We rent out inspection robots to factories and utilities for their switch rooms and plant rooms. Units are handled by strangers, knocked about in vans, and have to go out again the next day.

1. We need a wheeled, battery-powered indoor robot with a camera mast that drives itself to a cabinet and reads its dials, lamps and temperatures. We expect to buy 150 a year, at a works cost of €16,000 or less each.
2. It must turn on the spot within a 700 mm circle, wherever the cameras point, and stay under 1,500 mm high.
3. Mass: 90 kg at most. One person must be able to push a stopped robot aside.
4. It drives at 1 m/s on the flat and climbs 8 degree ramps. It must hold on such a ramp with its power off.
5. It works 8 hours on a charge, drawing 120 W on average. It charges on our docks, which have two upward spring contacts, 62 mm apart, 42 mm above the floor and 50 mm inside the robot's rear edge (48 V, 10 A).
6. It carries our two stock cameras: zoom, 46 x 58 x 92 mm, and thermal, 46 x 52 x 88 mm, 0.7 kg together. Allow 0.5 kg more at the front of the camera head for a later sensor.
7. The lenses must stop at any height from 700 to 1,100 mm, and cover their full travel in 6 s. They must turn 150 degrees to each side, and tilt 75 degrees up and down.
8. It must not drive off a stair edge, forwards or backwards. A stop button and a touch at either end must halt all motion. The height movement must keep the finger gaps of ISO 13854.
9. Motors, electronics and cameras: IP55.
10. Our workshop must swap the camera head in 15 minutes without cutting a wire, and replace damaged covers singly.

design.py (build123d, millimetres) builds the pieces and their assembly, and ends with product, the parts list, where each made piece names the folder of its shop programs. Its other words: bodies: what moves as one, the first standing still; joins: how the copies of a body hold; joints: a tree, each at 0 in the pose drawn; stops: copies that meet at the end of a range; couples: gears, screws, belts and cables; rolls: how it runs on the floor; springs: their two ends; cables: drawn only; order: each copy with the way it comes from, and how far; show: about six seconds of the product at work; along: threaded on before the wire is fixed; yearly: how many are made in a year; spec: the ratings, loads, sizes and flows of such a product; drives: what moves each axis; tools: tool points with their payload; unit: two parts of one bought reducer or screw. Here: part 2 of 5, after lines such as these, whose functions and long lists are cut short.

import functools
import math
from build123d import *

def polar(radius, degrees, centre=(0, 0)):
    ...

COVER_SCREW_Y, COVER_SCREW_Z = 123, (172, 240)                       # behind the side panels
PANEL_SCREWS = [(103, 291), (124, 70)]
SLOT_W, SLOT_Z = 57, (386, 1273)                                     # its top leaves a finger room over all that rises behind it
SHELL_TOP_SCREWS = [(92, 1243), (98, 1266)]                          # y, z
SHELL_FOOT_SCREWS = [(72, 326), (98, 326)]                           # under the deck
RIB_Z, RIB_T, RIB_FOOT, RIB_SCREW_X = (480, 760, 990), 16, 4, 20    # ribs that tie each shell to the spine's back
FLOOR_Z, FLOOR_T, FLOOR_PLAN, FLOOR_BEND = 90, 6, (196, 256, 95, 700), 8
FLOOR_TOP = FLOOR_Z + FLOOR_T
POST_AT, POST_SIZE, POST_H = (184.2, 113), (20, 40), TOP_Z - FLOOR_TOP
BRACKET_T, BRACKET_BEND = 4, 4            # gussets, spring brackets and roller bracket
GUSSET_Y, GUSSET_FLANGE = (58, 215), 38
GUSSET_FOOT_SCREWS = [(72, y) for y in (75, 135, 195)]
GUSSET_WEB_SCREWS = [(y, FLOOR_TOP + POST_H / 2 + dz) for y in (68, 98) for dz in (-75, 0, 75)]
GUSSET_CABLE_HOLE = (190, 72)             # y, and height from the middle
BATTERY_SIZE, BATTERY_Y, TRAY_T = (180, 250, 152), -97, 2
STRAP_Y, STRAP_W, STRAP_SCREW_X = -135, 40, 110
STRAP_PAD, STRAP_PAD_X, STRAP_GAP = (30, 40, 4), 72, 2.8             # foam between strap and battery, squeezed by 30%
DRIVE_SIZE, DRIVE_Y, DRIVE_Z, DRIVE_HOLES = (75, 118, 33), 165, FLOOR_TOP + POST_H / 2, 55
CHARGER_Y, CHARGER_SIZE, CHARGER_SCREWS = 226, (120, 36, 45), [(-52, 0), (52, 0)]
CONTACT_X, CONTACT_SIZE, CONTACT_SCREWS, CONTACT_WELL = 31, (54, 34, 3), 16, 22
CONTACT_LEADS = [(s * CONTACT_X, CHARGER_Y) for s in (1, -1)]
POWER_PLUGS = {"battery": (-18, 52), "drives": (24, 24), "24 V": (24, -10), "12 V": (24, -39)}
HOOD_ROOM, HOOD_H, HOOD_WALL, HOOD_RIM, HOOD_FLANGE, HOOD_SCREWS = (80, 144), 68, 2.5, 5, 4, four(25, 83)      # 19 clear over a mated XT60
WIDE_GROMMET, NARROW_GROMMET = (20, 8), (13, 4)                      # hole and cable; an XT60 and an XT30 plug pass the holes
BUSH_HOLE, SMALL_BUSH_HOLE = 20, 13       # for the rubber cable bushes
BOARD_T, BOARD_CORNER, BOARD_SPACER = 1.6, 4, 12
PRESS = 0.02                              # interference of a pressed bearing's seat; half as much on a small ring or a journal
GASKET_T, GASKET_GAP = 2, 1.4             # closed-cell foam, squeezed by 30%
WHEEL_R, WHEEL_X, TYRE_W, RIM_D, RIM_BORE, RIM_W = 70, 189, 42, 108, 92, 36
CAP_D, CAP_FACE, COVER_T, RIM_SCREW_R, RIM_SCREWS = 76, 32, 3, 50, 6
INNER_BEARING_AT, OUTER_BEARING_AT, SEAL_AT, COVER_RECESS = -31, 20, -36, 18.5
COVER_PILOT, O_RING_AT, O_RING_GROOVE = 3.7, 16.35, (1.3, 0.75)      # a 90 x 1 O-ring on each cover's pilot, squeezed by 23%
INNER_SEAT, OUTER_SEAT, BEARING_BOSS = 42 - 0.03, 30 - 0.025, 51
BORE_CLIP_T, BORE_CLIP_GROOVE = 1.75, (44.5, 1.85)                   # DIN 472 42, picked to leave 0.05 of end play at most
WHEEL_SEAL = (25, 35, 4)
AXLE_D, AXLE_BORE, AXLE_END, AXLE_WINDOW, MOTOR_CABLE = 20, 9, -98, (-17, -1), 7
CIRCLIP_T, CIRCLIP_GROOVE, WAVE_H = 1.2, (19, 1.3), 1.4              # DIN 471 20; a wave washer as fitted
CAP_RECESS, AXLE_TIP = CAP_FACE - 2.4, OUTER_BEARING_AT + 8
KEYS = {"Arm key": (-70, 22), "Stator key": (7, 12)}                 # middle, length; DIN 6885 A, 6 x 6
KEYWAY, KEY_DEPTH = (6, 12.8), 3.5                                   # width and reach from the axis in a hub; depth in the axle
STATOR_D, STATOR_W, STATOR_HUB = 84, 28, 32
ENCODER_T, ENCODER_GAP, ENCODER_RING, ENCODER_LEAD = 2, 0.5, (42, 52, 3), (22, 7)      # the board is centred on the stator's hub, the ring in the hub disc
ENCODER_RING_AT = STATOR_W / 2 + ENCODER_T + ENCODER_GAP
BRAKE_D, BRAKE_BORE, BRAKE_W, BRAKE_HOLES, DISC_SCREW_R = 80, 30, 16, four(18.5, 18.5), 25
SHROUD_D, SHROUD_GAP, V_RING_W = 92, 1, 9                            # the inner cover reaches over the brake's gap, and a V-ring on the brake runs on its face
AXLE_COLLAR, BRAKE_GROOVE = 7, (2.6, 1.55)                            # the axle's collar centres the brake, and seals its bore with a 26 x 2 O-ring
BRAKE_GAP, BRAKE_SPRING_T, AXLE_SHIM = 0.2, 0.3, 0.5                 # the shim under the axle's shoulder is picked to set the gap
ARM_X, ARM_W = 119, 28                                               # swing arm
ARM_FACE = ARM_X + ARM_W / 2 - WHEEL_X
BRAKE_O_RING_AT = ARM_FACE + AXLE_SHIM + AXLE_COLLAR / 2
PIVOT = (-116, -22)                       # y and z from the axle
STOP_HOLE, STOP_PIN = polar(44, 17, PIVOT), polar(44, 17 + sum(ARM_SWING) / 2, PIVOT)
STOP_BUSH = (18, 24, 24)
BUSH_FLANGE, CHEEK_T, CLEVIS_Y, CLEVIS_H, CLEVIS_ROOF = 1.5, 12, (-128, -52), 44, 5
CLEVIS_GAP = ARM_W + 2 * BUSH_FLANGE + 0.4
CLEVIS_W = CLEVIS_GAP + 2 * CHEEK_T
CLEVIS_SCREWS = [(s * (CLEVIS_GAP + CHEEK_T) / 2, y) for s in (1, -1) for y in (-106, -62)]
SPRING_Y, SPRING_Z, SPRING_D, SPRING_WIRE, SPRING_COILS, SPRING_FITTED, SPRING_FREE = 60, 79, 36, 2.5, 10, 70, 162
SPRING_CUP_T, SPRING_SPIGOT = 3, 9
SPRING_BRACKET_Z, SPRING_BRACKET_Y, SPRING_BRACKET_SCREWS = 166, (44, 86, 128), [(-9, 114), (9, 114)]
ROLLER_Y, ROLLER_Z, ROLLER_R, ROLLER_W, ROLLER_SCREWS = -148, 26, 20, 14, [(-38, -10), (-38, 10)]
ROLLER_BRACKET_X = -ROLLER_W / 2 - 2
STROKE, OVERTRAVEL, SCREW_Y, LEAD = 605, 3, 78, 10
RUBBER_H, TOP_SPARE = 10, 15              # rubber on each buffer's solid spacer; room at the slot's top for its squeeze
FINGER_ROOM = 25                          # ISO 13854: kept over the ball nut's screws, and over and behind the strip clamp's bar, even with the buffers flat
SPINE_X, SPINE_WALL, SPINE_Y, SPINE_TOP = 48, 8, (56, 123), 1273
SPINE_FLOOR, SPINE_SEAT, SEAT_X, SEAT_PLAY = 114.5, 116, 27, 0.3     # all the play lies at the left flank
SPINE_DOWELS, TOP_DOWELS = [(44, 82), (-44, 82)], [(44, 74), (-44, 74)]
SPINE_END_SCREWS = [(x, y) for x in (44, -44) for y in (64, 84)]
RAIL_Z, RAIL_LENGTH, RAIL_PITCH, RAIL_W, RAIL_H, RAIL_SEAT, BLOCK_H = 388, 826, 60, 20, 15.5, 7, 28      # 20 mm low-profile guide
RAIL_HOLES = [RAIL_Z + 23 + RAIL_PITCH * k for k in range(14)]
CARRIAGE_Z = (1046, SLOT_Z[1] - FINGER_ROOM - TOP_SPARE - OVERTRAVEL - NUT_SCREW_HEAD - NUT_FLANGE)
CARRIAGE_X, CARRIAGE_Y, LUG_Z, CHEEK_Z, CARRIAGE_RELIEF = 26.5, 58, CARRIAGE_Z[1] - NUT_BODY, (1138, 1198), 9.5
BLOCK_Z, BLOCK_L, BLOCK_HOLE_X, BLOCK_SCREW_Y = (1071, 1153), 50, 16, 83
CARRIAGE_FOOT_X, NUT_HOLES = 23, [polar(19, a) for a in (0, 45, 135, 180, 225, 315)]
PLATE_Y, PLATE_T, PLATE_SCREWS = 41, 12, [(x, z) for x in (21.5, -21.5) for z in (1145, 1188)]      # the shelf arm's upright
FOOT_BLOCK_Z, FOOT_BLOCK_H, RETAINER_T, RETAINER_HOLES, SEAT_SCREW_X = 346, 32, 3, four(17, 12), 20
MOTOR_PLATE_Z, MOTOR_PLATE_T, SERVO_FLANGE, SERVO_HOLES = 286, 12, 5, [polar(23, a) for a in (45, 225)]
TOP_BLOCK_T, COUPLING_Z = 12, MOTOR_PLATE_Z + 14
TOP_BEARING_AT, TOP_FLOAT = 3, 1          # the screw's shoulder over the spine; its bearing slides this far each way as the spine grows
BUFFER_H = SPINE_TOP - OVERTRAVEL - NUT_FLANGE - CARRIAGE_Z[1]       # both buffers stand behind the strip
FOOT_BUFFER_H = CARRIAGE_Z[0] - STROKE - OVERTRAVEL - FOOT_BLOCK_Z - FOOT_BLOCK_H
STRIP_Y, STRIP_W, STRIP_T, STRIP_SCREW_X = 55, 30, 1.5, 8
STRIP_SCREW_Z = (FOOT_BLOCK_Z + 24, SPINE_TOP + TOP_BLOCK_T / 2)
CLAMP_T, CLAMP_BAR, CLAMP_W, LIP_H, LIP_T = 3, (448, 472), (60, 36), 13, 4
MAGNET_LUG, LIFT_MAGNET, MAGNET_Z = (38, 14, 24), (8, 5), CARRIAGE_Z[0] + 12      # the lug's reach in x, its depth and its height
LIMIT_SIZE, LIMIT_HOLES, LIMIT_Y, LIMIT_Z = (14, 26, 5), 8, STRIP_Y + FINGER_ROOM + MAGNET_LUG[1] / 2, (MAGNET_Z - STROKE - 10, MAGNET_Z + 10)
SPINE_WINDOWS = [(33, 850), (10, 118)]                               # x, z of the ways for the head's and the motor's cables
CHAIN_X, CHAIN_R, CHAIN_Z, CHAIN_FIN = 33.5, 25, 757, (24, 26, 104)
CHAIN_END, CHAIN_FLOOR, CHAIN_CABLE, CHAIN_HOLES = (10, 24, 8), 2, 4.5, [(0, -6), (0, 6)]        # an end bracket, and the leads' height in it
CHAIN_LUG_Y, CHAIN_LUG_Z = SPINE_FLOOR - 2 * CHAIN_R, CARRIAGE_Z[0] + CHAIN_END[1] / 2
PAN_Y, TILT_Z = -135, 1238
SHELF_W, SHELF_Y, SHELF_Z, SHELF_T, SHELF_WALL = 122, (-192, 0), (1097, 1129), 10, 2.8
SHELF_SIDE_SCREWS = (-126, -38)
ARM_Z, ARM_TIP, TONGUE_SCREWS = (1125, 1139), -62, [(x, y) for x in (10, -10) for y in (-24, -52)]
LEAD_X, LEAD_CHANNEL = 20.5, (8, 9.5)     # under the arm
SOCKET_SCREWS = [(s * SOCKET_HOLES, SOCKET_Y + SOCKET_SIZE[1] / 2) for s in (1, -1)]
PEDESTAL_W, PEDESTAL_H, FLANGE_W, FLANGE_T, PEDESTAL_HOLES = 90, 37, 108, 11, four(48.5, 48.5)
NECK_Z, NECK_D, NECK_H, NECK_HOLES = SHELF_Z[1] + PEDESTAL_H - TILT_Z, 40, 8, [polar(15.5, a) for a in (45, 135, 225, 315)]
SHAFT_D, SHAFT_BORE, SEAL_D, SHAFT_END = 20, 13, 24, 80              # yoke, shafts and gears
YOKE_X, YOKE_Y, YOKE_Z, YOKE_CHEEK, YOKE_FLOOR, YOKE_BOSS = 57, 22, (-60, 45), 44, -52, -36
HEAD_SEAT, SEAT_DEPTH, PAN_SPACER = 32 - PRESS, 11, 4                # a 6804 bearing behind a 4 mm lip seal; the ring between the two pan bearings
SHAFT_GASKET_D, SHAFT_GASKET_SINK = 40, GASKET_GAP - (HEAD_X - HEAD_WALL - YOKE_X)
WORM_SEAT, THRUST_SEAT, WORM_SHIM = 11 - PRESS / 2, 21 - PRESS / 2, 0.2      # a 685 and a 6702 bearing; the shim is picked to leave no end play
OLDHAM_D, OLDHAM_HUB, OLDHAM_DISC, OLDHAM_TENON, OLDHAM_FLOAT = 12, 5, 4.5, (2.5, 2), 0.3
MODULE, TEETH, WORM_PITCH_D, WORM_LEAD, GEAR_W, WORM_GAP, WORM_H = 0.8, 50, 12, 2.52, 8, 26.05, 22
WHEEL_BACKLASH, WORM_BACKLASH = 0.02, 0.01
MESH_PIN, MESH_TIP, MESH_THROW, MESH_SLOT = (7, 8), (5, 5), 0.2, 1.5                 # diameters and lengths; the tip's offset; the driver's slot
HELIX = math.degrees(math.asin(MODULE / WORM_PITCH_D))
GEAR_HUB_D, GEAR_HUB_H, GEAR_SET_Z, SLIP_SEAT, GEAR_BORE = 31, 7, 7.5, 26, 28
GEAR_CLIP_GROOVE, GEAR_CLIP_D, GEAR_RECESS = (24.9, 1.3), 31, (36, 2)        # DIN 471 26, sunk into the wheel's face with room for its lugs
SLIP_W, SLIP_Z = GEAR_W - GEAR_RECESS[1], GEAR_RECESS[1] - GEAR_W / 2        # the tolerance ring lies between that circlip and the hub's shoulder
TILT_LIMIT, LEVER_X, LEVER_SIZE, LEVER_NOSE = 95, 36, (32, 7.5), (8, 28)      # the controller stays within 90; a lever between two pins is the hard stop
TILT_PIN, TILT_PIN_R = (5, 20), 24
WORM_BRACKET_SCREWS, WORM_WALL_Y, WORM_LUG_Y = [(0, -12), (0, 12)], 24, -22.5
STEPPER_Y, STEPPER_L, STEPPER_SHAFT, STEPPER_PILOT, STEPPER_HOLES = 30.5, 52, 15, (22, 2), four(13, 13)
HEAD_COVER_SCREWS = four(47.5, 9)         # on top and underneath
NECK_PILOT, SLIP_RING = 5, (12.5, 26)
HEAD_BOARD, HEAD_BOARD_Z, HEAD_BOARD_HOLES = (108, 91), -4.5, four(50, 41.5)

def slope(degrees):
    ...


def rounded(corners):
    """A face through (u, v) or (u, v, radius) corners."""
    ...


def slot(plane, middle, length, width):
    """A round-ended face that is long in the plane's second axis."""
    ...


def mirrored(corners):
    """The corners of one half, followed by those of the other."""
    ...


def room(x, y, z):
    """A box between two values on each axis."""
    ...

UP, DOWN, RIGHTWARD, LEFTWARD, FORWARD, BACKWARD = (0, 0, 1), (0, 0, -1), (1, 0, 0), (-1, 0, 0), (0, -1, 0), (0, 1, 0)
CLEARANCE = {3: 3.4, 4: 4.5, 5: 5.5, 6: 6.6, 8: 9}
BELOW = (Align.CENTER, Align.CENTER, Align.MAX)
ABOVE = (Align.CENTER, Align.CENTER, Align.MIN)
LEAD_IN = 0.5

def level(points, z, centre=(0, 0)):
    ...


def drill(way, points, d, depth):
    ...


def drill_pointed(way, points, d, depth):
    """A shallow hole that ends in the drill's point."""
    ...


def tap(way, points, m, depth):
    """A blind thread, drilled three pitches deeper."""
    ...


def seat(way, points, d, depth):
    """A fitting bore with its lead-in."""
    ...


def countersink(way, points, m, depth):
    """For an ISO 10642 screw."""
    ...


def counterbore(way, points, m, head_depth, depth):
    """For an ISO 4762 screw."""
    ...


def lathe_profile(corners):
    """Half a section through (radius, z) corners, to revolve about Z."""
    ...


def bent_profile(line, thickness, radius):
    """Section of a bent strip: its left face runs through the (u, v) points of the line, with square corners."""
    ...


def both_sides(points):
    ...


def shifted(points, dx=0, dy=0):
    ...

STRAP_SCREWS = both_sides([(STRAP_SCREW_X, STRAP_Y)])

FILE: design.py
def make_post():
    """The holes for the covers are drilled on both halves of its face, so that one post suits all four corners."""
    with BuildPart() as post:
        Box(*POST_SIZE, POST_H, align=ABOVE)
        tap(UP, [(0, 0, POST_H)], 8, 17)
        tap(DOWN, [(0, 0, 0)], 8, 17)
        holes = [(COVER_SCREW_Y, z) for z in COVER_SCREW_Z] + [PANEL_SCREWS[0]]
        tap(RIGHTWARD, [(POST_SIZE[0] / 2, s * (y - POST_AT[1]), z - FLOOR_TOP) for y, z in holes for s in (1, -1)], 4, 14)
    return post.part


def make_gusset():
    """Channel between floor plate and top plate that grips the spine and carries a wheel's servo drive; alike either way up."""
    half = POST_H / 2
    with BuildPart() as gusset:
        section = bent_profile([(GUSSET_FLANGE, -half), (0, -half), (0, half), (GUSSET_FLANGE, half)], BRACKET_T, BRACKET_BEND)
        extrude(Plane.XZ.offset(-GUSSET_Y[0]) * section, amount=GUSSET_Y[1] - GUSSET_Y[0], dir=BACKWARD)
        drill(RIGHTWARD, [(BRACKET_T, y, z - DRIVE_Z) for y, z in GUSSET_WEB_SCREWS], CLEARANCE[5], BRACKET_T)
        drill(RIGHTWARD, [(BRACKET_T, DRIVE_Y, s * DRIVE_HOLES) for s in (1, -1)], 4, BRACKET_T)
        drill(RIGHTWARD, [(BRACKET_T, GUSSET_CABLE_HOLE[0], s * GUSSET_CABLE_HOLE[1]) for s in (1, -1)], BUSH_HOLE, BRACKET_T)
        for s in (1, -1):
            drill((0, 0, s), level(GUSSET_FOOT_SCREWS, s * half, (-SPINE_X, 0)), 4, BRACKET_T)
    return gusset.part


def make_battery_tray():
    """Its lips stop the battery fore and aft; its ears lie under the strap's feet; two holes clear the tips of the roller bracket's screws."""
    width, length, _ = BATTERY_SIZE
    reach = length / 2 + TRAY_T + 2
    with BuildPart() as tray:
        extrude(Plane.YZ * bent_profile([(reach, 20), (reach, 0), (-reach, 0), (-reach, 20)], TRAY_T, TRAY_T), amount=width / 2, both=True)
        with BuildSketch():
            with Locations((0, STRAP_Y - BATTERY_Y)):
                RectangleRounded(2 * STRAP_SCREW_X + 20, STRAP_W, 4)
        extrude(amount=TRAY_T)
        drill(UP, level(STRAP_SCREWS, TRAY_T, (0, -BATTERY_Y)), CLEARANCE[5], TRAY_T)
        drill(UP, level(ROLLER_SCREWS, TRAY_T, (0, ROLLER_Y - BATTERY_Y)), 9, TRAY_T)
    return tray.part


def make_battery_strap():
    side, top, foot = BATTERY_SIZE[0] / 2 + 1, BATTERY_SIZE[2] + STRAP_GAP, STRAP_SCREW_X + 10
    with BuildPart() as strap:
        line = [(foot, 0), (side, 0), (side, top), (-side, top), (-side, 0), (-foot, 0)]
        extrude(Plane.XZ * bent_profile(line, TRAY_T, TRAY_T), amount=STRAP_W / 2, both=True)
        drill(UP, level(STRAP_SCREWS, TRAY_T, (0, -STRAP_Y)), CLEARANCE[5], TRAY_T)
    return strap.part


def hood_outline(wider):
    return rounded(mirrored([(HOOD_ROOM[0] / 2 + wider, s * (HOOD_ROOM[1] / 2 + wider), BOARD_CORNER + 2 + wider) for s in (-1, 1)]))


HOOD_GROMMETS = {WIDE_GROMMET: [POWER_PLUGS["battery"], POWER_PLUGS["drives"]], NARROW_GROMMET: [POWER_PLUGS["24 V"], POWER_PLUGS["12 V"]]}


def make_hood():
    """Seals the power board against the top plate, which is z = 0; its four feet set the gasket's squeeze. With its split grommets out, it slides down the leads."""
    with BuildPart() as hood:
        with BuildSketch(Plane.XY.offset(GASKET_GAP)):
            add(hood_outline(HOOD_RIM))
            RectangleRounded(*(2 * v + 11 for v in map(abs, HOOD_SCREWS[0])), 5.4)
        extrude(amount=HOOD_FLANGE)
        extrude(Plane.XY.offset(GASKET_GAP) * hood_outline(HOOD_WALL), amount=HOOD_H - GASKET_GAP)
        fillet(hood.edges().group_by(Axis.Z)[-1], HOOD_WALL)
        extrude(hood_outline(0), amount=HOOD_H - HOOD_WALL, mode=Mode.SUBTRACT)
        with Locations(*HOOD_SCREWS):
            Cylinder(5, GASKET_GAP, align=ABOVE)
        drill(DOWN, level(HOOD_SCREWS, 0), CLEARANCE[4], GASKET_GAP + HOOD_FLANGE)
        for (hole, _), points in HOOD_GROMMETS.items():
            drill(UP, level(points, HOOD_H), hole, HOOD_WALL)
    return hood.part


def gasket(outside, inside, keep=None):
    """Drawn as it is cut, before it is squeezed."""
    with BuildPart() as part:
        with BuildSketch():
            add(outside)
            add(inside, mode=Mode.SUBTRACT)
            add(keep or outside, mode=Mode.INTERSECT)
        extrude(amount=GASKET_T)
    return part.part


def make_hood_gasket():
    return gasket(hood_outline(HOOD_RIM), hood_outline(0))


def make_charging_block():
    """Insulator that holds the two contacts low at the rear, facing the dock's springs; a well over each takes its stud and ring terminal."""
    width, depth, high = CHARGER_SIZE
    with BuildPart() as block:
        with BuildSketch():
            RectangleRounded(width, depth, 5)
        extrude(amount=-high)
        tap(UP, level(CHARGER_SCREWS, 0), 5, 16)
        drill(UP, level(CONTACT_LEADS, 0, (0, -CHARGER_Y)), CONTACT_WELL, high)
        tap(DOWN, level(both_sides([(CONTACT_X + s * CONTACT_SCREWS, 0) for s in (1, -1)]), -high), 4, 11)
    return block.part


def make_charging_contact():
    with BuildPart() as contact:
        with BuildSketch():
            RectangleRounded(*CONTACT_SIZE[:2], 4)
        extrude(amount=CONTACT_SIZE[2])
        countersink(UP, level([(0, 0), *both_sides([(CONTACT_SCREWS, 0)])], CONTACT_SIZE[2]), 4, CONTACT_SIZE[2])
    return contact.part


def make_roller_bracket():
    """Holds the nose roller just clear of the floor."""
    drop = FLOOR_Z - ROLLER_Z
    with BuildPart() as bracket:
        line = [(ROLLER_SCREWS[0][0] - 10, 0), (ROLLER_BRACKET_X, 0), (ROLLER_BRACKET_X, -drop - 10)]
        extrude(Plane.XZ * bent_profile(line, BRACKET_T, BRACKET_BEND), amount=19, both=True)
        with BuildSketch(Plane.YZ):
            add([rounded([(s * 19, -30), (s * 9, -drop - 10), (s * 20, -drop - 10)]) for s in (1, -1)])
        extrude(amount=-20, mode=Mode.SUBTRACT)
        drill(UP, level(ROLLER_SCREWS, 0), CLEARANCE[5], BRACKET_T)
        drill(RIGHTWARD, [(ROLLER_BRACKET_X, 0, -drop)], CLEARANCE[6], BRACKET_T)
    return bracket.part


def make_roller_pin():
    """Shouldered on the bracket at z = 0, with an M6 tail and the groove of a DIN 6799 6 clip."""
    groove = ROLLER_W + 2.2
    with BuildPart() as pin:
        revolve(lathe_profile([(0, -13), (2.3, -13), (3, -12.3), (3, -2.5), (2.3, -2.5), (2.3, 0), (6, 0), (6, 1.8), (3.97, 1.8), (3.97, groove), (3, groove),
                               (3, groove + 0.8),
                               (3.97, groove + 0.8), (3.97, groove + 2.3), (3.5, groove + 2.8), (0, groove + 2.8)]))
    return pin.part


# ================================================================ suspension
def make_clevis():
    """Hangs under the floor plate; its origin is over the arm's middle, on the axle's y."""
    pins = [(CLEVIS_W / 2, y, WHEEL_R + z - FLOOR_Z) for y, z in (PIVOT, STOP_PIN)]
    (front, back), lobe = CLEVIS_Y, pins[0][2] - 12
    with BuildPart() as clevis:
        outline = [(front, 0), (front, lobe, 11), (front + 16, lobe, 12), (front + 30, -CLEVIS_H, 12), (back, -CLEVIS_H, 8), (back, 0)]
        extrude(Plane.YZ * rounded(outline), amount=CLEVIS_W / 2, both=True)
        add(room((-CLEVIS_GAP / 2, CLEVIS_GAP / 2), (front, back), (lobe, -CLEVIS_ROOF)), mode=Mode.SUBTRACT)
        seat(RIGHTWARD, pins[:1], 12, CLEVIS_W)
        seat(RIGHTWARD, pins[1:], 8, CLEVIS_W)
        tap(UP, level(CLEVIS_SCREWS, 0), 6, 12)
    return clevis.part


def keyway():
    """DIN 6885, in a hub on the axle."""
    return room((0, KEYWAY[1]), (-KEYWAY[0] / 2, KEYWAY[0] / 2), (-30, 30))


def make_swing_arm():
    """Drawn about the axle, with X to the rear and Y up: pivot, stop hole, keyed axle seat, the spring's pad."""
    nose, chin, tail, pad = PIVOT[0] - 12.5, PIVOT[1] - 12.5, SPRING_Y + SPRING_D / 2, SPRING_Z - SPRING_CUP_T - WHEEL_R
    with BuildPart() as arm:
        with BuildSketch():
            add(rounded([(nose, chin + 25, 12), (nose, chin, 12), (nose + 18, chin, 12), (-96, -26, 12), (-38, -26, 12), (-24, -32, 20), (24, -32, 20),
                         (tail, -8, 6), (tail, pad, 3), (32, pad, 9), (24, 32, 14), (-24, 32, 14), (-38, 7, 11), (-88, 7, 25)]))
            with Locations(STOP_HOLE):
                Circle(STOP_BUSH[1] / 2, mode=Mode.SUBTRACT)
        extrude(amount=ARM_W / 2, both=True)
        for way in (UP, DOWN):
            seat(way, level([PIVOT], way[2] * ARM_W / 2), 16, ARM_W)
            seat(way, level([(0, 0)], way[2] * ARM_W / 2), AXLE_D, ARM_W)
        add(keyway(), mode=Mode.SUBTRACT)
        drill(UP, level(BRAKE_HOLES, ARM_W / 2), CLEARANCE[4], ARM_W)
        tap(BACKWARD, [(SPRING_Y, pad, 0)], 6, 12)
    return arm.part


def clevis_pin(d, groove_d, groove_w):
    """Headed at z = 0, with the groove of a DIN 6799 clip beyond the clevis."""
    head, r, groove = d / 2 + 2, d / 2 - 0.015, -CLEVIS_W - 0.2
    with BuildPart() as pin:
        revolve(lathe_profile([(0, 3), (head - 0.5, 3), (head, 2.5), (head, 0), (r, 0), (r, groove), (groove_d / 2, groove), (groove_d / 2, groove - groove_w),
                               (r, groove - groove_w), (r, groove - 4 + LEAD_IN), (r - LEAD_IN, groove - 4), (0, groove - 4)]))
    return pin.part


def make_pivot_pin():
    return clevis_pin(12, 9, 1.15)


def make_stop_pin():
    return clevis_pin(8, 6, 0.8)


def make_spring():
    with BuildPart() as spring:
        Cylinder(SPRING_D / 2, SPRING_FITTED, align=ABOVE)
        Hole(SPRING_D / 2 - SPRING_WIRE)
    return spring.part


def spring_spigot():
    """From the axis over the spigot to the rim of a seat whose face is z = 0."""
    r = SPRING_D / 2 - SPRING_WIRE - 0.5
    return [(0, -SPRING_SPIGOT), (r - 1, -SPRING_SPIGOT), (r, 1 - SPRING_SPIGOT), (r, 0), (SPRING_D / 2 + 1, 0)]


def make_spring_seat():
    """Its M8 stud is set between two nuts, which sets the wheel's load."""
    with BuildPart() as part:
        revolve(lathe_profile([*spring_spigot(), (SPRING_D / 2 + 1, 4), (3.1, 4), (3.1, 7), (4, 7), (4, 32.2), (3.2, 33), (0, 33)]))
    return part.part


def make_spring_cup():
    """The spring's lower seat, screwed onto the arm; drawn upside down."""
    with BuildPart() as cup:
        revolve(lathe_profile([*spring_spigot(), (SPRING_D / 2 + 1, SPRING_CUP_T), (0, SPRING_CUP_T)]))
        Hole(CLEARANCE[6] / 2)
    return cup.part


def make_spring_bracket():
    tip, riser, heel = SPRING_BRACKET_Y
    top = SPRING_BRACKET_Z - FLOOR_TOP
    with BuildPart() as bracket:
        extrude(Plane.YZ * bent_profile([(heel, 0), (riser, 0), (riser, top), (tip, top)], BRACKET_T, BRACKET_BEND), amount=18, both=True)
        drill(UP, level(SPRING_BRACKET_SCREWS, BRACKET_T), CLEARANCE[6], BRACKET_T)
        drill(UP, [(0, SPRING_Y, top + BRACKET_T)], CLEARANCE[8], BRACKET_T)
    return bracket.part


# ================================================================ hub drive: Z runs outward from the tyre's middle
RIM_HOLES = [polar(RIM_SCREW_R, 15 + 360 * k / RIM_SCREWS) for k in range(RIM_SCREWS)]
DISC_HOLES, DISC_RIVETS = ([polar(DISC_SCREW_R, first + a) for a in (0, 120, 240)] for first in (45, 105))


def axle_floors():
    """Floors of the two keyways and of the cable's window."""
    keys = {name + "way": slot(Plane.YZ.offset(AXLE_D / 2 - KEY_DEPTH), (0, middle), length, KEYWAY[0]) for name, (middle, length) in KEYS.items()}
    return {**keys, "window": slot(Plane.YZ, (0, sum(AXLE_WINDOW) / 2), AXLE_WINDOW[1] - AXLE_WINDOW[0], 8)}


def circlip_groove(r, top, groove=CIRCLIP_GROOVE):
    """DIN 471, in a shaft of this radius that is drawn upward, under this height."""
    d, width = groove
    return [(r, top - width), (d / 2, top - width), (d / 2, top), (r, top)]


def make_axle():
    """Fixed and hollow: the motor's cable is threaded from a window under the stator to the M16 x 1.5 end before it gets its plug.

    A circlip holds the inner bearing and the stator. The outer bearing slides on its journal, and a wave washer preloads the pair
    """
    r, shank, shoulder, step = AXLE_D / 2, ARM_FACE - ARM_W + 1, ARM_FACE + AXLE_SHIM, OUTER_BEARING_AT - WAVE_H
    tight, journal, collar = r + PRESS / 4, 8.49, BRAKE_BORE / 2 - 0.05
    floor, (start, end) = BRAKE_BORE / 2 - BRAKE_GROOVE[1], (BRAKE_O_RING_AT + s * BRAKE_GROOVE[0] / 2 for s in (-1, 1))
    with BuildPart() as axle:
        revolve(lathe_profile([(0, AXLE_END), (7, AXLE_END), (8, AXLE_END + 1), (8, shank - 3), (6.9, shank - 3), (6.9, shank), (r - 0.51, shank),
                               (r - 0.01, shank + 0.5), (r - 0.01, shoulder), (collar - LEAD_IN, shoulder), (collar, shoulder + LEAD_IN), (collar, start),
                               (floor, start), (floor, end), (collar, end), (collar, shoulder + AXLE_COLLAR), (12.5, shoulder + AXLE_COLLAR),
                               (12.5, INNER_BEARING_AT - 1), (12, INNER_BEARING_AT),
                               (tight, INNER_BEARING_AT), *circlip_groove(tight, STATOR_W / 2 + CIRCLIP_GROOVE[1]), (tight, step - 0.5), (r - 0.3, step),
                               (journal, step), (journal, AXLE_TIP - 1), (8, AXLE_TIP), (0, AXLE_TIP)]))
        drill(DOWN, [(0, 0, AXLE_END)], AXLE_BORE, AXLE_WINDOW[1] - AXLE_END)
        for floor in axle_floors().values():
            extrude(floor, amount=r + 1, dir=RIGHTWARD, mode=Mode.SUBTRACT)
    return axle.part


def make_rim():
    """Carries the tyre outside and the magnets inside, and closes their flux"""
    with BuildPart() as rim:
        Cylinder(RIM_D / 2, RIM_W)
        Hole(RIM_BORE / 2)
        chamfer(rim.edges().filter_by(GeomType.CIRCLE), LEAD_IN)
        for way in (UP, DOWN):
            tap(way, level(RIM_HOLES, way[2] * RIM_W / 2), 3, 8.5)
    return rim.part


def cover_rim():
    """What both wheel covers share, from the recess out over the pilot and its O-ring groove to the flange's face."""
    face, pilot, inside = RIM_W / 2, RIM_BORE / 2 - 0.02, STATOR_D / 2 + 1
    tip, floor, (start, end) = face - COVER_PILOT, pilot - O_RING_GROOVE[1], (O_RING_AT + s * O_RING_GROOVE[0] / 2 for s in (-1, 1))
    return [(inside, COVER_RECESS), (inside, tip), (pilot - LEAD_IN, tip), (pilot, tip + LEAD_IN), (pilot, start), (floor, start), (floor, end), (pilot, end),
            (pilot, face), (RIM_D / 2 - 0.5, face), (RIM_D / 2 - 0.5, face + COVER_T - 0.5), (RIM_D / 2 - 1, face + COVER_T)]


def make_hub_disc():
    """The silver outer cover; its raised middle holds the whole width of a 6903 bearing, and a step centres the encoder's ring."""
    face, bottom, bore = RIM_W / 2 + COVER_T, OUTER_BEARING_AT + 7, OUTER_SEAT / 2
    step, step_r = ENCODER_RING_AT + ENCODER_RING[2], ENCODER_RING[1] / 2 + 0.02
    with BuildPart() as disc:
        revolve(lathe_profile([*cover_rim(), (CAP_D / 2, face), (CAP_D / 2, CAP_FACE, 3), (0, CAP_FACE), (0, CAP_RECESS), (13, CAP_RECESS), (13, bottom),
                               (bore, bottom), (bore, OUTER_BEARING_AT), (bore + LEAD_IN, step), (step_r, step), (step_r, COVER_RECESS)]))
        drill(UP, level(RIM_HOLES, face), CLEARANCE[3], COVER_T)
    return disc.part


def cover_recess():
    """The inner cover's room for the windings: inner and outer radius, floor and mouth."""
    return BEARING_BOSS / 2, STATOR_D / 2 + 1, -COVER_RECESS, COVER_PILOT - RIM_W / 2

def make_inner_cover():
    """Holds a 6004 bearing between a shoulder and a circlip, which locate the wheel both ways

    Its shroud encloses the brake's armature and spring, and the lip seal keeps their dust from the bearing.
    """
    face, shoulder, end, bore, seal = RIM_W / 2 + COVER_T, -INNER_BEARING_AT, -SEAL_AT, INNER_SEAT / 2, WHEEL_SEAL[1] / 2
    lip, outside, inside = -ARM_FACE - V_RING_W, SHROUD_D / 2, BRAKE_D / 2 + SHROUD_GAP
    clip, boss, tip = shoulder - 12 - BORE_CLIP_T, BEARING_BOSS / 2, RIM_W / 2 - COVER_PILOT
    groove = [(bore, clip + BORE_CLIP_GROOVE[1]), (BORE_CLIP_GROOVE[0] / 2, clip + BORE_CLIP_GROOVE[1]), (BORE_CLIP_GROOVE[0] / 2, clip), (bore, clip)]
    with BuildPart() as cover:
        corners = [*cover_rim(), (outside, face), (outside, lip), (inside, lip), (inside, end), (seal + LEAD_IN, end), (seal, end - LEAD_IN), (seal, shoulder),
                   (bore, shoulder), *groove, (bore, tip + LEAD_IN), (bore + LEAD_IN, tip), (boss, tip), (boss, COVER_RECESS)]
        revolve(lathe_profile([(r, -z) for r, z in corners]))
        drill(DOWN, level(RIM_HOLES, -face), CLEARANCE[3], COVER_T)
        tap(DOWN, level(DISC_HOLES, SEAL_AT), 3, 7.5)
        drill_pointed(DOWN, level(DISC_RIVETS, SEAL_AT), 5.5, 1.5)
    return cover.part


# ================================================================ lift, with the blocks drawn about the screw's axis
SEAT_Y = SPINE_SEAT - SCREW_Y
STRIP_SEAT = STRIP_Y + STRIP_T - SCREW_Y


def spine_section():
    inner, (front, back), (fin, trough, fin_tip) = SPINE_X - SPINE_WALL, SPINE_Y, CHAIN_FIN
    outside = mirrored([(inner, front, 1), (SPINE_X, front, 3), (SPINE_X, back - 13, 3), (SPINE_X - 9, back, 3)])
    return [*outside, (-inner, SPINE_SEAT - 8, 2), (6 - inner, SPINE_FLOOR, 2), (fin, SPINE_FLOOR), (fin, fin_tip, 0.8), (trough, fin_tip, 0.8),
            (trough, SPINE_FLOOR), (inner, SPINE_FLOOR)]


def spine_seat():
    """Floor of the milled seat: wide for the blocks below, where it takes the fin away, and narrow for the rail above. Its right flanks are the datum."""
    wide, narrow = SEAT_X + SEAT_PLAY / 2, (RAIL_W + SEAT_PLAY) / 2
    foot, step, top = (z - FLOOR_TOP for z in (MOTOR_PLATE_Z - 24, RAIL_Z - 2, RAIL_Z + RAIL_LENGTH + 8))
    outline = mirrored([(wide, foot, 7), (wide, step, 7), (narrow, step), (narrow, top, 7)])
    return Plane.XZ.offset(-SPINE_SEAT) * Pos(SEAT_PLAY / 2, 0) * rounded(outline)


def make_spine():
    """Extruded channel from the floor plate to the column's top, with the rail in a seat in its floor; heights are from its foot."""
    back, high = SPINE_Y[1], lambda z: z - FLOOR_TOP
    thick = back - SPINE_FLOOR
    with BuildPart() as spine:
        extrude(rounded(spine_section()), amount=high(SPINE_TOP))
        extrude(spine_seat(), amount=SPINE_SEAT - CHAIN_FIN[2], dir=FORWARD, mode=Mode.SUBTRACT)
        drill(BACKWARD, [(0, back, high(z)) for z in RAIL_HOLES], 5, thick)
        drill(BACKWARD, [(0, back, high(DRIVE_Z + s * DRIVE_HOLES)) for s in (1, -1)], 4, thick)
        drill(BACKWARD, [(s * RIB_SCREW_X, back, high(z)) for s in (1, -1) for z in RIB_Z], 4, thick)
        drill(BACKWARD, [(CHAIN_X, back, high(CHAIN_Z + dz)) for _, dz in CHAIN_HOLES], 3, thick)
        seats = (FOOT_BLOCK_Z + FOOT_BLOCK_H - 8, MOTOR_PLATE_Z + MOTOR_PLATE_T / 2)
        drill(BACKWARD, [(s * SEAT_SCREW_X, back, high(z)) for s in (1, -1) for z in seats], CLEARANCE[5], thick)
        drill(BACKWARD, [(x, back, high(z)) for x, z in SPINE_WINDOWS], SMALL_BUSH_HOLE, back - CHAIN_FIN[2])
        for s in (1, -1):
            for points, m in ((GUSSET_WEB_SCREWS, 5), (SHELL_FOOT_SCREWS, 4), (SHELL_TOP_SCREWS, 3)):
                drill((s, 0, 0), [(s * SPINE_X, y, high(z)) for y, z in points], m, SPINE_WALL)
        drill(LEFTWARD, [(-SPINE_X, LIMIT_Y, high(z + s * LIMIT_HOLES)) for z in LIMIT_Z for s in (1, -1)], 3, SPINE_WALL)
        tap(UP, level(SPINE_END_SCREWS, high(SPINE_TOP)), 4, 10)
        drill(UP, level(TOP_DOWELS, high(SPINE_TOP)), 4.05, 9)
        drill(DOWN, level(SPINE_DOWELS, 0), 4.1, 9)
    return spine.part


def seat_outline(front):
    """A block that stands in the spine's seat."""
    return rounded(mirrored([(SEAT_X, SEAT_Y), (SEAT_X, front, 3)]))


def make_foot_block():
    """Fixed end of the ball screw: a pair of 7001 angular-contact bearings from below."""
    with BuildPart() as block:
        extrude(seat_outline(STRIP_SEAT), amount=FOOT_BLOCK_H)
        drill(UP, [(0, 0, FOOT_BLOCK_H)], 23, FOOT_BLOCK_H)
        seat(DOWN, [(0, 0, 0)], 28, 16)
        tap(DOWN, level(RETAINER_HOLES, 0), 4, 9)
        tap(BACKWARD, [(s * SEAT_SCREW_X, SEAT_Y, FOOT_BLOCK_H - 8) for s in (1, -1)], 5, 11)
        tap(FORWARD, [(s * STRIP_SCREW_X, STRIP_SEAT, STRIP_SCREW_Z[0] - FOOT_BLOCK_Z) for s in (1, -1)], 3, 7)
    return block.part


def make_bearing_retainer():
    with BuildPart() as retainer:
        with BuildSketch():
            RectangleRounded(48, 38, 5)
            Circle(11.5, mode=Mode.SUBTRACT)
        extrude(amount=RETAINER_T)
        drill(UP, level(RETAINER_HOLES, RETAINER_T), CLEARANCE[4], RETAINER_T)
    return retainer.part


def make_motor_plate():
    """Takes a 40 mm servo flange: 30 mm pilot, 46 mm bolt circle."""
    with BuildPart() as plate:
        extrude(seat_outline(STRIP_SEAT - 0.5), amount=MOTOR_PLATE_T)
        seat(DOWN, [(0, 0, 0)], 30, MOTOR_PLATE_T)
        drill(UP, level(SERVO_HOLES, MOTOR_PLATE_T), 4, MOTOR_PLATE_T)
        tap(BACKWARD, [(s * SEAT_SCREW_X, SEAT_Y, MOTOR_PLATE_T / 2) for s in (1, -1)], 5, 11)
    return plate.part


def make_top_block():
    """Caps the spine on two dowels, and holds the screw's floating 6000 bearing and the strip's upper end."""
    back = SPINE_Y[1] - SCREW_Y
    with BuildPart() as block:
        extrude(rounded(mirrored([(SPINE_X - 9, back, 3), (SPINE_X, back - 13, 3), (SPINE_X, STRIP_SEAT, 3)])), amount=TOP_BLOCK_T)
        drill(UP, [(0, 0, TOP_BLOCK_T)], 21, TOP_BLOCK_T)
        seat(UP, [(0, 0, TOP_BLOCK_T)], 26, TOP_BLOCK_T - TOP_BEARING_AT + TOP_FLOAT)
        drill(UP, level(SPINE_END_SCREWS, TOP_BLOCK_T, (0, -SCREW_Y)), CLEARANCE[4], TOP_BLOCK_T)
        drill(UP, level(TOP_DOWELS, TOP_BLOCK_T, (0, -SCREW_Y)), 4, TOP_BLOCK_T)
        tap(FORWARD, [(s * STRIP_SCREW_X, STRIP_SEAT, TOP_BLOCK_T / 2) for s in (1, -1)], 3, 6)
    return block.part


def buffer_spacer(d, high):
    """Solid, so that only the rubber bonded onto it gives"""
    with BuildPart() as spacer:
        Cylinder(d / 2, high - RUBBER_H, align=ABOVE)
        Hole(9)
    return spacer.part


def make_top_spacer():
    return buffer_spacer(27, BUFFER_H)


def make_foot_spacer():
    return buffer_spacer(29, FOOT_BUFFER_H)


def make_carriage():
    """Joins the two guide blocks and the ball nut; its cheeks reach forward either side of the strip. Heights are from its top.

    Its foot passes the strip clamp: there only a rib stands forward, behind the strip, and the drag chain's lug, behind the shell.
    Across from that lug, another holds the limit switches' magnet.
    """
    foot, lug, cheek_foot, cheek_top = (z - CARRIAGE_Z[1] for z in (CARRIAGE_Z[0], LUG_Z, *CHEEK_Z))
    front, cheeks, wings, face = (y - SCREW_Y for y in (CARRIAGE_Y, PLATE_Y + PLATE_T, STRIP_Y + FINGER_ROOM, SPINE_SEAT - BLOCK_H))
    chain, chain_top = (CHAIN_X - CHAIN_END[0] / 2, CHAIN_X + CHAIN_END[0] / 2 - 1), foot + CHAIN_END[1]
    with BuildPart() as carriage:
        outline = mirrored([(CARRIAGE_X, 0), (CARRIAGE_X, cheek_foot), (STRIP_W / 2, cheek_foot, 7), (STRIP_W / 2, foot)])
        extrude(Plane.XZ.offset(-cheeks) * rounded(outline), amount=-front - cheeks, dir=BACKWARD)
        flare = mirrored([(CARRIAGE_FOOT_X, cheek_foot - 14, 20), (CARRIAGE_X, cheek_foot)])
        outline = [(chain[1], foot), (chain[1], chain_top), (CARRIAGE_FOOT_X, chain_top, 6.5), *flare,
                   (-CARRIAGE_FOOT_X, foot + MAGNET_LUG[2], 6.5), (-MAGNET_LUG[0], foot + MAGNET_LUG[2]), (-MAGNET_LUG[0], foot)]
        extrude(Plane.XZ.offset(-wings) * rounded(outline), amount=face - wings, dir=BACKWARD)
        add(room(chain, (CHAIN_LUG_Y - SCREW_Y, wings), (foot, chain_top)))
        add(room((-30, 30), (face, 30), (foot, lug)), mode=Mode.SUBTRACT)
        add(room((-MAGNET_LUG[0], -CARRIAGE_X), (wings, wings + MAGNET_LUG[1]), (foot, foot + MAGNET_LUG[2])))
        add(room((-STRIP_W / 2 - 2, STRIP_W / 2 + 2), (cheeks, front), (foot, 0)), mode=Mode.SUBTRACT)
        add([room((-30, 30), (cheeks, front), z) for z in ((foot, cheek_foot), (cheek_top, 0))], mode=Mode.SUBTRACT)
        extrude(slot(Plane.XZ.offset(CARRIAGE_RELIEF), (0, (foot - 20 + lug) / 2), lug - foot + 20, 2 * CARRIAGE_RELIEF), amount=40, dir=BACKWARD,
                mode=Mode.SUBTRACT)
        seat(UP, [(0, 0, 0)], 28.1, -lug + 12)
        tap(UP, level(NUT_HOLES, 0), 5, 12)
        block_holes = [(s * BLOCK_HOLE_X, cheeks, z - CARRIAGE_Z[1]) for s in (1, -1) for z in BLOCK_Z]
        counterbore(FORWARD, block_holes, 5, BLOCK_SCREW_Y - SCREW_Y - cheeks, face - cheeks)
        tap(FORWARD, [(x, cheeks, z - CARRIAGE_Z[1]) for x, z in PLATE_SCREWS], 5, 15)
        tap(FORWARD, [(CHAIN_X, CHAIN_LUG_Y - SCREW_Y, CHAIN_LUG_Z + dz - CARRIAGE_Z[1]) for _, dz in CHAIN_HOLES], 3, 7)
        drill_pointed(LEFTWARD, [(-MAGNET_LUG[0], LIMIT_Y - SCREW_Y, MAGNET_Z - CARRIAGE_Z[1])], LIFT_MAGNET[0] + 0.1, LIFT_MAGNET[1])
    return carriage.part


def make_cover_strip():
    """Closes the slot in front of the screw; drawn flat, from its lower screws."""
    length = STRIP_SCREW_Z[1] - STRIP_SCREW_Z[0]
    with BuildPart() as strip:
        with BuildSketch():
            with Locations((0, length / 2)):
                RectangleRounded(STRIP_W, length + 12, 2)
            with Locations(*both_sides([(STRIP_SCREW_X, 0), (STRIP_SCREW_X, length)])):
                Circle(CLEARANCE[3] / 2, mode=Mode.SUBTRACT)
        extrude(amount=STRIP_T)
    return strip.part


def make_strip_clamp():
    """The T at the foot of the slot, which clamps and guards the strip."""
    under, top = (z - STRIP_SCREW_Z[0] for z in CLAMP_BAR)
    bar, stem = (w / 2 for w in CLAMP_W)
    with BuildPart() as clamp:
        extrude(rounded(mirrored([(stem, -8, 2), (stem, under, 2), (bar, under, 2), (bar, top, 2)])), amount=CLAMP_T)
        countersink(UP, level(both_sides([(STRIP_SCREW_X, 0)]), CLAMP_T), 3, CLAMP_T)
    return clamp.part


def make_slot_lip():
    """Rubber that shuts the bottom of the slot."""
    with BuildPart() as lip:
        with BuildSketch():
            RectangleRounded(SLOT_W - 2, LIP_H, 1)
        extrude(amount=LIP_T)
    return lip.part


# ================================================================ shelf: drawn about the pan axis, from the shelf's top
SHELF_SCREW_Z = -SHELF_T / 2


def shelf_outline(inset):
    front, back = SHELF_Y[0] + inset - PAN_Y, SHELF_Y[1] - inset - PAN_Y
    return rounded(mirrored([(SHELF_W / 2 - inset, front, 6 - inset), (SHELF_W / 2 - inset, back, 6 - inset)]))


def shelf_screw_points(inset):
    """Mouths of the five holes round the shelf, by the way that they face."""
    sides = {(s, 0, 0): [(s * (SHELF_W / 2 - inset), y - PAN_Y, SHELF_SCREW_Z) for y in SHELF_SIDE_SCREWS] for s in (1, -1)}
    return {**sides, FORWARD: [(0, SHELF_Y[0] + inset - PAN_Y, SHELF_SCREW_Z)]}


def lead_channel():
    """Roof of the leads' channel in the shelf arm."""
    ends = (SHELF_Y[1] - 4 - PAN_Y, PLATE_Y + PLATE_T + 6 - PAN_Y)
    return slot(Plane.XY.offset(ARM_Z[0] + LEAD_CHANNEL[1] - SHELF_Z[1]), (LEAD_X, sum(ends) / 2), ends[1] - ends[0], LEAD_CHANNEL[0])


def make_shelf_arm():
    """An angle from one block: its upright is the grey plate in the slot, and its leg reaches onto the shelf, with a channel for the head's leads.

    The lift's peak force on the head bends it with 96 N m, which is 95 MPa at the lower screws.
    """
    front, back, step, tip = (y - PAN_Y for y in (PLATE_Y, PLATE_Y + PLATE_T, SHELF_Y[1] + 0.5, ARM_TIP))
    foot, top, crown = (z - SHELF_Z[1] for z in (*ARM_Z, CHEEK_Z[1]))
    with BuildPart() as arm:
        extrude(Plane.XY.offset(foot) * rounded(mirrored([(CARRIAGE_X, back), (CARRIAGE_X, tip, 6)])), amount=top - foot)
        add(room((-CARRIAGE_X, CARRIAGE_X), (front, back), (foot, crown)))
        add(room((-30, 30), (tip, step), (foot, 0)), mode=Mode.SUBTRACT)
        extrude(lead_channel(), amount=20, dir=DOWN, mode=Mode.SUBTRACT)
        drill(UP, level(TONGUE_SCREWS, top, (0, -PAN_Y)), 5, top)
        drill(BACKWARD, [(x, back, z - SHELF_Z[1]) for x, z in PLATE_SCREWS], CLEARANCE[5], PLATE_T)
    return arm.part


def make_shelf_plate():
    inset = SHELF_WALL + 0.25
    with BuildPart() as plate:
        extrude(shelf_outline(inset), amount=-SHELF_T)
        drill(UP, [(0, 0, 0)], 25, SHELF_T)
        drill(UP, level(PEDESTAL_HOLES + shifted(TONGUE_SCREWS, 0, -PAN_Y), 0), CLEARANCE[5], SHELF_T)
        tap(DOWN, level(SOCKET_SCREWS, -SHELF_T, (0, -PAN_Y)), 3, 6)
        for way, points in shelf_screw_points(inset).items():
            tap(way, points, 3, 8)
    return plate.part


def make_shelf_cover():
    """Tray with rounded lower edges that hides the plate's screws and the head's plug."""
    def tub(inset):
        block = Solid.extrude(shelf_outline(inset), (0, 0, SHELF_Z[0] - SHELF_Z[1] + inset))
        return block.fillet(5.8 - inset, block.edges().group_by(Axis.Z)[0])

    with BuildPart() as cover:
        add(tub(0))
        add(tub(SHELF_WALL), mode=Mode.SUBTRACT)
        add(room((LEAD_X - 5, LEAD_X + 5), (SHELF_Y[1] - PAN_Y - 5, SHELF_Y[1] - PAN_Y + 1), (-20, 1)), mode=Mode.SUBTRACT)
        for way, points in shelf_screw_points(0).items():
            countersink(way, points, 3, SHELF_WALL + 1)
    return cover.part


def make_pedestal():
    """Hollow foot of the head, on a square flange."""
    with BuildPart() as pedestal:
        for width, high in ((FLANGE_W, FLANGE_T), (PEDESTAL_W, PEDESTAL_H)):
            with BuildSketch():
                RectangleRounded(width, width, 5)
            extrude(amount=high)
        with BuildSketch():
            RectangleRounded(PEDESTAL_W - 12, PEDESTAL_W - 12, 11)
        extrude(amount=PEDESTAL_H - 6, mode=Mode.SUBTRACT)
        seat(UP, [(0, 0, PEDESTAL_H)], SHAFT_D, 6)
        drill(UP, level(NECK_HOLES, PEDESTAL_H), CLEARANCE[4], 6)
        drill(UP, level(PEDESTAL_HOLES, FLANGE_T), 5, FLANGE_T)
    return pedestal.part


# ================================================================ head: drawn about the crossing of pan and tilt axes
FLAT_Y = 1 - SHAFT_D / 2                  # set screws bear on flats 1 mm deep
PAN_GEAR_Z, TILT_GEAR_X = YOKE_FLOOR + WORM_H, WORM_H - YOKE_CHEEK
# Each worm drive's frame: origin under the worm on its mounting face, X toward the wheel's axis, Y toward the motor.
PAN_DRIVE = Plane((-WORM_GAP, 0, YOKE_FLOOR))
TILT_DRIVE = Plane((-YOKE_CHEEK, 0, WORM_GAP), x_dir=DOWN, z_dir=RIGHTWARD)
SHAFT_GAP_D = SEAL_D + 2                  # where a shaft passes the covers
WORM_WALL = 4                             # of the yoke, under the heads of the brackets' screws
PAN_CLIP_Z = YOKE_Z[0] + SEAT_DEPTH + PAN_SPACER + 7 + WAVE_H         # a circlip on the neck holds the head down, and preloads its bearings through a wave washer
TILT_PINS = [polar(TILT_PIN_R, s * (TILT_LIMIT + math.degrees(math.asin((LEVER_NOSE[0] + TILT_PIN[0]) / 2 / TILT_PIN_R)))) for s in (1, -1)]      # y, z


def shaft_flat(start, end):
    """The face that a set screw bears on, drawn wider than the shaft."""
    return Plane.XZ.offset(-FLAT_Y) * rounded([(-14, start), (14, start), (14, end), (-14, end)])


def neck_flat():
    return shaft_flat(PAN_GEAR_Z + GEAR_W / 2, PAN_GEAR_Z + GEAR_W / 2 + GEAR_HUB_H + 6)


def make_neck():
    """The fixed, hollow pan shaft, with the slip ring in its foot; only its dark collar shows."""
    r, bore, collar, foot = SHAFT_D / 2, SHAFT_BORE / 2, NECK_Z + NECK_H, NECK_Z - NECK_PILOT
    shoulder, top, journal = YOKE_Z[0] + 4, PAN_GEAR_Z + GEAR_W / 2 + GEAR_HUB_H, r - 0.004      # h5
    with BuildPart() as neck:
        revolve(lathe_profile([(bore + 0.5, foot), (r - 0.52, foot), (r - 0.02, foot + 0.5), (r - 0.02, NECK_Z), (NECK_D / 2, NECK_Z),
                               (NECK_D / 2, collar - 0.5),
                               (NECK_D / 2 - 0.5, collar), (SEAL_D / 2, collar), (SEAL_D / 2, shoulder - 0.5), (SEAL_D / 2 - 0.5, shoulder),
                               (journal, shoulder), *circlip_groove(journal, PAN_CLIP_Z + CIRCLIP_T),
                               (journal, top - 0.5), (journal - 0.5, top), (bore + 1, top), (bore, top - 1), (bore, foot + 0.5)]))
        drill(DOWN, level(NECK_HOLES, NECK_Z), 4, NECK_H)
        extrude(neck_flat(), amount=2, dir=FORWARD, mode=Mode.SUBTRACT)
    return neck.part


def make_yoke():
    """U-frame with both pan bearings in one bore of its floor, and a tilt bearing in each cheek"""
    foot, top = YOKE_Z
    with BuildPart() as yoke:
        outline = mirrored([(YOKE_X, foot, 8), (YOKE_X, top, 8), (YOKE_CHEEK, top), (YOKE_CHEEK, YOKE_FLOOR), (20, YOKE_FLOOR), (20, YOKE_BOSS)])
        extrude(Plane.XZ * rounded(outline), amount=YOKE_Y, both=True)
        cheeks = [(way, YOKE_X, YOKE_X - YOKE_CHEEK, SEAT_DEPTH) for way in (RIGHTWARD, LEFTWARD)]
        for way, face, thick, depth in [(DOWN, -foot, YOKE_BOSS - foot, SEAT_DEPTH + PAN_SPACER + 7), *cheeks]:
            drill(way, [Vector(way) * face], 29, thick)
            drill(way, [Vector(way) * face], SHAFT_GASKET_D, SHAFT_GASKET_SINK)
            seat(way, [Vector(way) * (face - SHAFT_GASKET_SINK)], HEAD_SEAT, depth - SHAFT_GASKET_SINK)
        tap(UP, level(HEAD_COVER_SCREWS, top), 3, 8)
        tap(DOWN, level(HEAD_COVER_SCREWS, foot), 3, 8)
        for drive, thick in ((PAN_DRIVE, YOKE_FLOOR - foot), (TILT_DRIVE, YOKE_X - YOKE_CHEEK)):
            counterbore(-drive.z_dir, [drive.from_local_coords((x, y, -thick)) for x, y in WORM_BRACKET_SCREWS], 4, thick - WORM_WALL, thick)
            drill(drive.z_dir, [drive.origin], MESH_PIN[0], thick)
        drill(RIGHTWARD, [(YOKE_X, y, z) for y, z in TILT_PINS], TILT_PIN[0], YOKE_X - YOKE_CHEEK)
        tap(FORWARD, [(x, -YOKE_Y, z + HEAD_BOARD_Z) for x, z in HEAD_BOARD_HOLES], 3, 7.5)
    return yoke.part


def make_bearing_spacer():
    """Bonded into the yoke between the pan bearings' outer rings"""
    with BuildPart() as spacer:
        Cylinder(HEAD_SEAT / 2 - 0.03, PAN_SPACER, align=ABOVE)
        Hole(14)
    return spacer.part


def make_worm_bracket():
    """Holds a NEMA 14 stepper (22 mm pilot, M3 on a 26 mm square) and the worm's two bearings, which take its thrust both ways"""
    wall = WORM_WALL_Y
    with BuildPart() as bracket:
        add(room((-4.5, 4.5), (WORM_LUG_Y, wall), (0, 10)))
        add(room((-17.5, 17.5), (wall, STEPPER_Y), (0, WORM_H + 17.5)))
        add(room((-9, 9), (WORM_LUG_Y - 7, WORM_LUG_Y), (0, WORM_H + 8.5)))
        fillet(bracket.edges().filter_by(Axis.Z).filter_by_position(Axis.X, -5, 5), 4.2)
        drill(BACKWARD, [(0, STEPPER_Y, WORM_H)], THRUST_SEAT, STEPPER_Y - wall)
        seat(BACKWARD, [(0, STEPPER_Y, WORM_H)], STEPPER_PILOT[0], STEPPER_PILOT[1] + 2 * WORM_SHIM)
        drill(BACKWARD, [(x, STEPPER_Y, WORM_H + z) for x, z in STEPPER_HOLES], CLEARANCE[3], STEPPER_Y - wall)
        drill(BACKWARD, [(0, WORM_LUG_Y, WORM_H)], 9, 7)
        seat(BACKWARD, [(0, WORM_LUG_Y, WORM_H)], WORM_SEAT, 5)
        drill(DOWN, level(WORM_BRACKET_SCREWS, 0), 4, 10)
        drill(DOWN, [(0, MESH_THROW, 0)], MESH_TIP[0], 10)
    return bracket.part


def mesh_pin_slot():
    return Plane.XY.offset(MESH_SLOT - MESH_PIN[1]) * rounded(mirrored([(MESH_SLOT / 2, s * (MESH_PIN[0] / 2 + MESH_SLOT)) for s in (-1, 1)]))


def make_mesh_pin():
    """Turned with a screwdriver, its offset tip moves the worm into mesh; the bracket's screws and retaining compound then keep it"""
    with BuildPart() as pin:
        Cylinder(MESH_PIN[0] / 2 - 0.015, MESH_PIN[1], align=BELOW)
        with Locations((0, MESH_THROW)):
            Cylinder(MESH_TIP[0] / 2 - 0.015, MESH_TIP[1], align=ABOVE)
        chamfer(pin.edges().group_by(Axis.Z)[-1], LEAD_IN)
        extrude(mesh_pin_slot(), amount=MESH_SLOT, dir=DOWN, mode=Mode.SUBTRACT)
    return pin.part


WORM_HALF, WORM_CUP, WORM_END = 7.5, 15, STEPPER_Y - STEPPER_PILOT[1] - 0.5
WORM_COLLAR, CUP_FLOOR = STEPPER_Y - STEPPER_PILOT[1] - WORM_SHIM - 4, WORM_END - 2 * OLDHAM_HUB - OLDHAM_DISC
WORM_TIP, WORM_ROOT = WORM_PITCH_D / 2 + MODULE, WORM_PITCH_D / 2 - 1.25 * MODULE
WORM_NECK, WORM_RUN_OUT = 4.5, WORM_HALF + 4
WORM_CREST = WORM_HALF - (WORM_TIP - WORM_NECK)                      # both ends of the thread fall to the neck at 45 degrees, and leave no feather edge


def worm_groove_width(radius):
    return WORM_LEAD / 2 + WORM_BACKLASH + 2 * (radius - WORM_PITCH_D / 2) * slope(20)


def worm_blank():
    journal, cup, tight, collar = WORM_LUG_Y, WORM_CUP / 2, WORM_CUP / 2 + PRESS / 4, WORM_CUP / 2 + 0.7
    hub, free, step = (OLDHAM_D - PRESS) / 2, OLDHAM_D / 2 + OLDHAM_FLOAT + 0.1, CUP_FLOOR + OLDHAM_HUB
    return [(0, journal - 5), (2.1, journal - 5), (2.5, journal - 4.6), (2.5, journal), (3.3, journal), (3.3, journal + 1), (WORM_NECK, journal + 2.2),
            (WORM_NECK, -WORM_HALF), (WORM_TIP, -WORM_CREST), (WORM_TIP, WORM_CREST), (WORM_NECK, WORM_HALF),
            (WORM_NECK, WORM_RUN_OUT), (WORM_TIP, WORM_RUN_OUT), (cup, WORM_RUN_OUT + cup - WORM_TIP),
            (cup, WORM_COLLAR - 2.2), (collar, WORM_COLLAR - 1.5), (collar, WORM_COLLAR), (tight, WORM_COLLAR),
            (tight, WORM_END - 0.3), (tight - 0.3, WORM_END), (free, WORM_END), (free, step), (hub, step - LEAD_IN), (hub, CUP_FLOOR), (0, CUP_FLOOR)]


def make_worm():
    """Single start, right-handed, self-locking; its hollow end is the thrust bearing's journal, and holds the coupling. Its groove faces +X at z = 0"""
    with BuildPart() as worm:
        revolve(lathe_profile(worm_blank()))
        section = lathe_profile([(r, s * worm_groove_width(r) / 2) for r, s in ((WORM_ROOT, -1), (WORM_TIP + 0.2, -1), (WORM_TIP + 0.2, 1), (WORM_ROOT, 1))])
        turn = Solid.sweep(section, Wire([Edge.make_helix(WORM_LEAD, WORM_LEAD, WORM_PITCH_D / 2)]), is_frenet=True)
        for k in range(-4, 4):
            add(Pos(0, 0, k * WORM_LEAD) * turn & room((-9, 9), (-9, 9), (-WORM_HALF - 1, WORM_HALF + 1)), mode=Mode.SUBTRACT)
    return worm.part


def gear_section():
    """Involute teeth; one is centred on +X."""
    pitch_r = MODULE * TEETH / 2 / math.cos(math.radians(HELIX))
    base_r, tip_r, root_r = pitch_r * math.cos(math.radians(20)), pitch_r + MODULE, pitch_r - 1.25 * MODULE
    involute = lambda r: math.tan(math.acos(base_r / r)) - math.acos(base_r / r)
    half = lambda r: math.degrees(math.pi / (2 * TEETH) - WHEEL_BACKLASH / 2 / pitch_r + involute(pitch_r) - involute(r))
    edges = []
    for k in range(TEETH):
        middle = 360 * k / TEETH
        rise, fall = ([polar(r, middle + s * half(r)) for r in (root_r, pitch_r, tip_r)] for s in (-1, 1))
        edges += [Edge.make_three_point_arc(*rise), Edge.make_line(rise[2], fall[2]), Edge.make_three_point_arc(*fall[::-1]),
                  Edge.make_line(fall[0], polar(root_r, middle + 360 / TEETH - half(root_r)))]
    return Face(Wire(edges)), pitch_r


def make_worm_wheel():
    """A bronze ring on a tolerance ring, which slips before a hand on the head can break its teeth"""
    # The teeth are hobbed as a plain helix and lapped in with the worm, in place of a throat
    section, pitch_r = gear_section()
    twist, half = math.degrees(GEAR_W * slope(HELIX) / pitch_r), GEAR_W / 2
    with BuildPart() as wheel:
        add(Solid.extrude_linear_with_rotation(Pos(0, 0, -half) * Rot(0, 0, -twist / 2) * section, (0, 0, 0), (0, 0, GEAR_W), twist))
        seat(UP, [(0, 0, half)], GEAR_BORE, GEAR_W)
        drill(DOWN, [(0, 0, -half)], *GEAR_RECESS)
    return wheel.part


MAGNET_WAY = (-0.6, 0.8, 0)               # toward the home sensor, with the head straight and level
MAGNET_AT = (*(v * GEAR_HUB_D / 2 for v in MAGNET_WAY[:2]), GEAR_SET_Z)


def make_gear_hub():
    """Carries the home magnet, and a worm wheel between its shoulder and a circlip; on the neck it rests on the neck's circlip"""
    half, top, r = GEAR_W / 2, GEAR_W / 2 + GEAR_HUB_H, GEAR_HUB_D / 2
    foot = PAN_CLIP_Z + CIRCLIP_T - PAN_GEAR_Z
    with BuildPart() as hub:
        revolve(lathe_profile([(0, foot), (SLIP_SEAT / 2 - 0.5, foot), (SLIP_SEAT / 2, foot + 1), *circlip_groove(SLIP_SEAT / 2, SLIP_Z, GEAR_CLIP_GROOVE),
                               (SLIP_SEAT / 2, half), (r, half), (r, top - 0.5), (r - 0.5, top), (0, top)]))
        seat(DOWN, [(0, 0, foot)], SHAFT_D, top - foot)
        drill(FORWARD, [(0, -r, GEAR_SET_Z)], 4, 7)
        drill(MAGNET_WAY, [MAGNET_AT], 3.1, 7)
    return hub.part


def make_stop_lever():
    """Its nose meets a pin in the yoke at either end of the tilt, before the cameras' leads draw tight"""
    (d, thick), (width, reach) = LEVER_SIZE, LEVER_NOSE
    with BuildPart() as lever:
        with BuildSketch() as outline:
            Circle(d / 2)
            Rectangle(width, reach, align=(Align.CENTER, Align.MIN))
            fillet(outline.vertices().filter_by_position(Axis.Y, d / 4, d / 2), 4.5)
        extrude(amount=thick)
        seat(UP, [(0, 0, thick)], SHAFT_D, thick)
        drill(FORWARD, [(0, -d / 2, thick / 2)], 4, d / 4)
    return lever.part


def tilt_shaft_floors():
    middle = (TILT_GEAR_X + GEAR_SET_Z - 4.5, LEVER_X + LEVER_SIZE[1] / 2 + 4.5)
    spans = [middle, (SHAFT_END - 7, SHAFT_END + 6), (-SHAFT_END - 6, 7 - SHAFT_END)]
    return [*(("flat", shaft_flat(*span)) for span in spans), ("window", slot(Plane.XZ.offset(3), (0, 13), 42, 11))]


def make_tilt_shaft():
    """Hollow, with a window for the cameras' leads, one flat for the wheel and the stop lever and one for each hub; drawn along Z"""
    r, bore, end = SHAFT_D / 2 - 0.01, SHAFT_BORE / 2, SHAFT_END
    with BuildPart() as shaft:
        revolve(lathe_profile([(bore, -end), (r - 0.5, -end), (r, 0.5 - end), (r, end - 0.5), (r - 0.5, end), (bore, end)]))
        for _, floor in tilt_shaft_floors():
            extrude(floor, amount=r + 1, dir=FORWARD, mode=Mode.SUBTRACT)
    return shaft.part
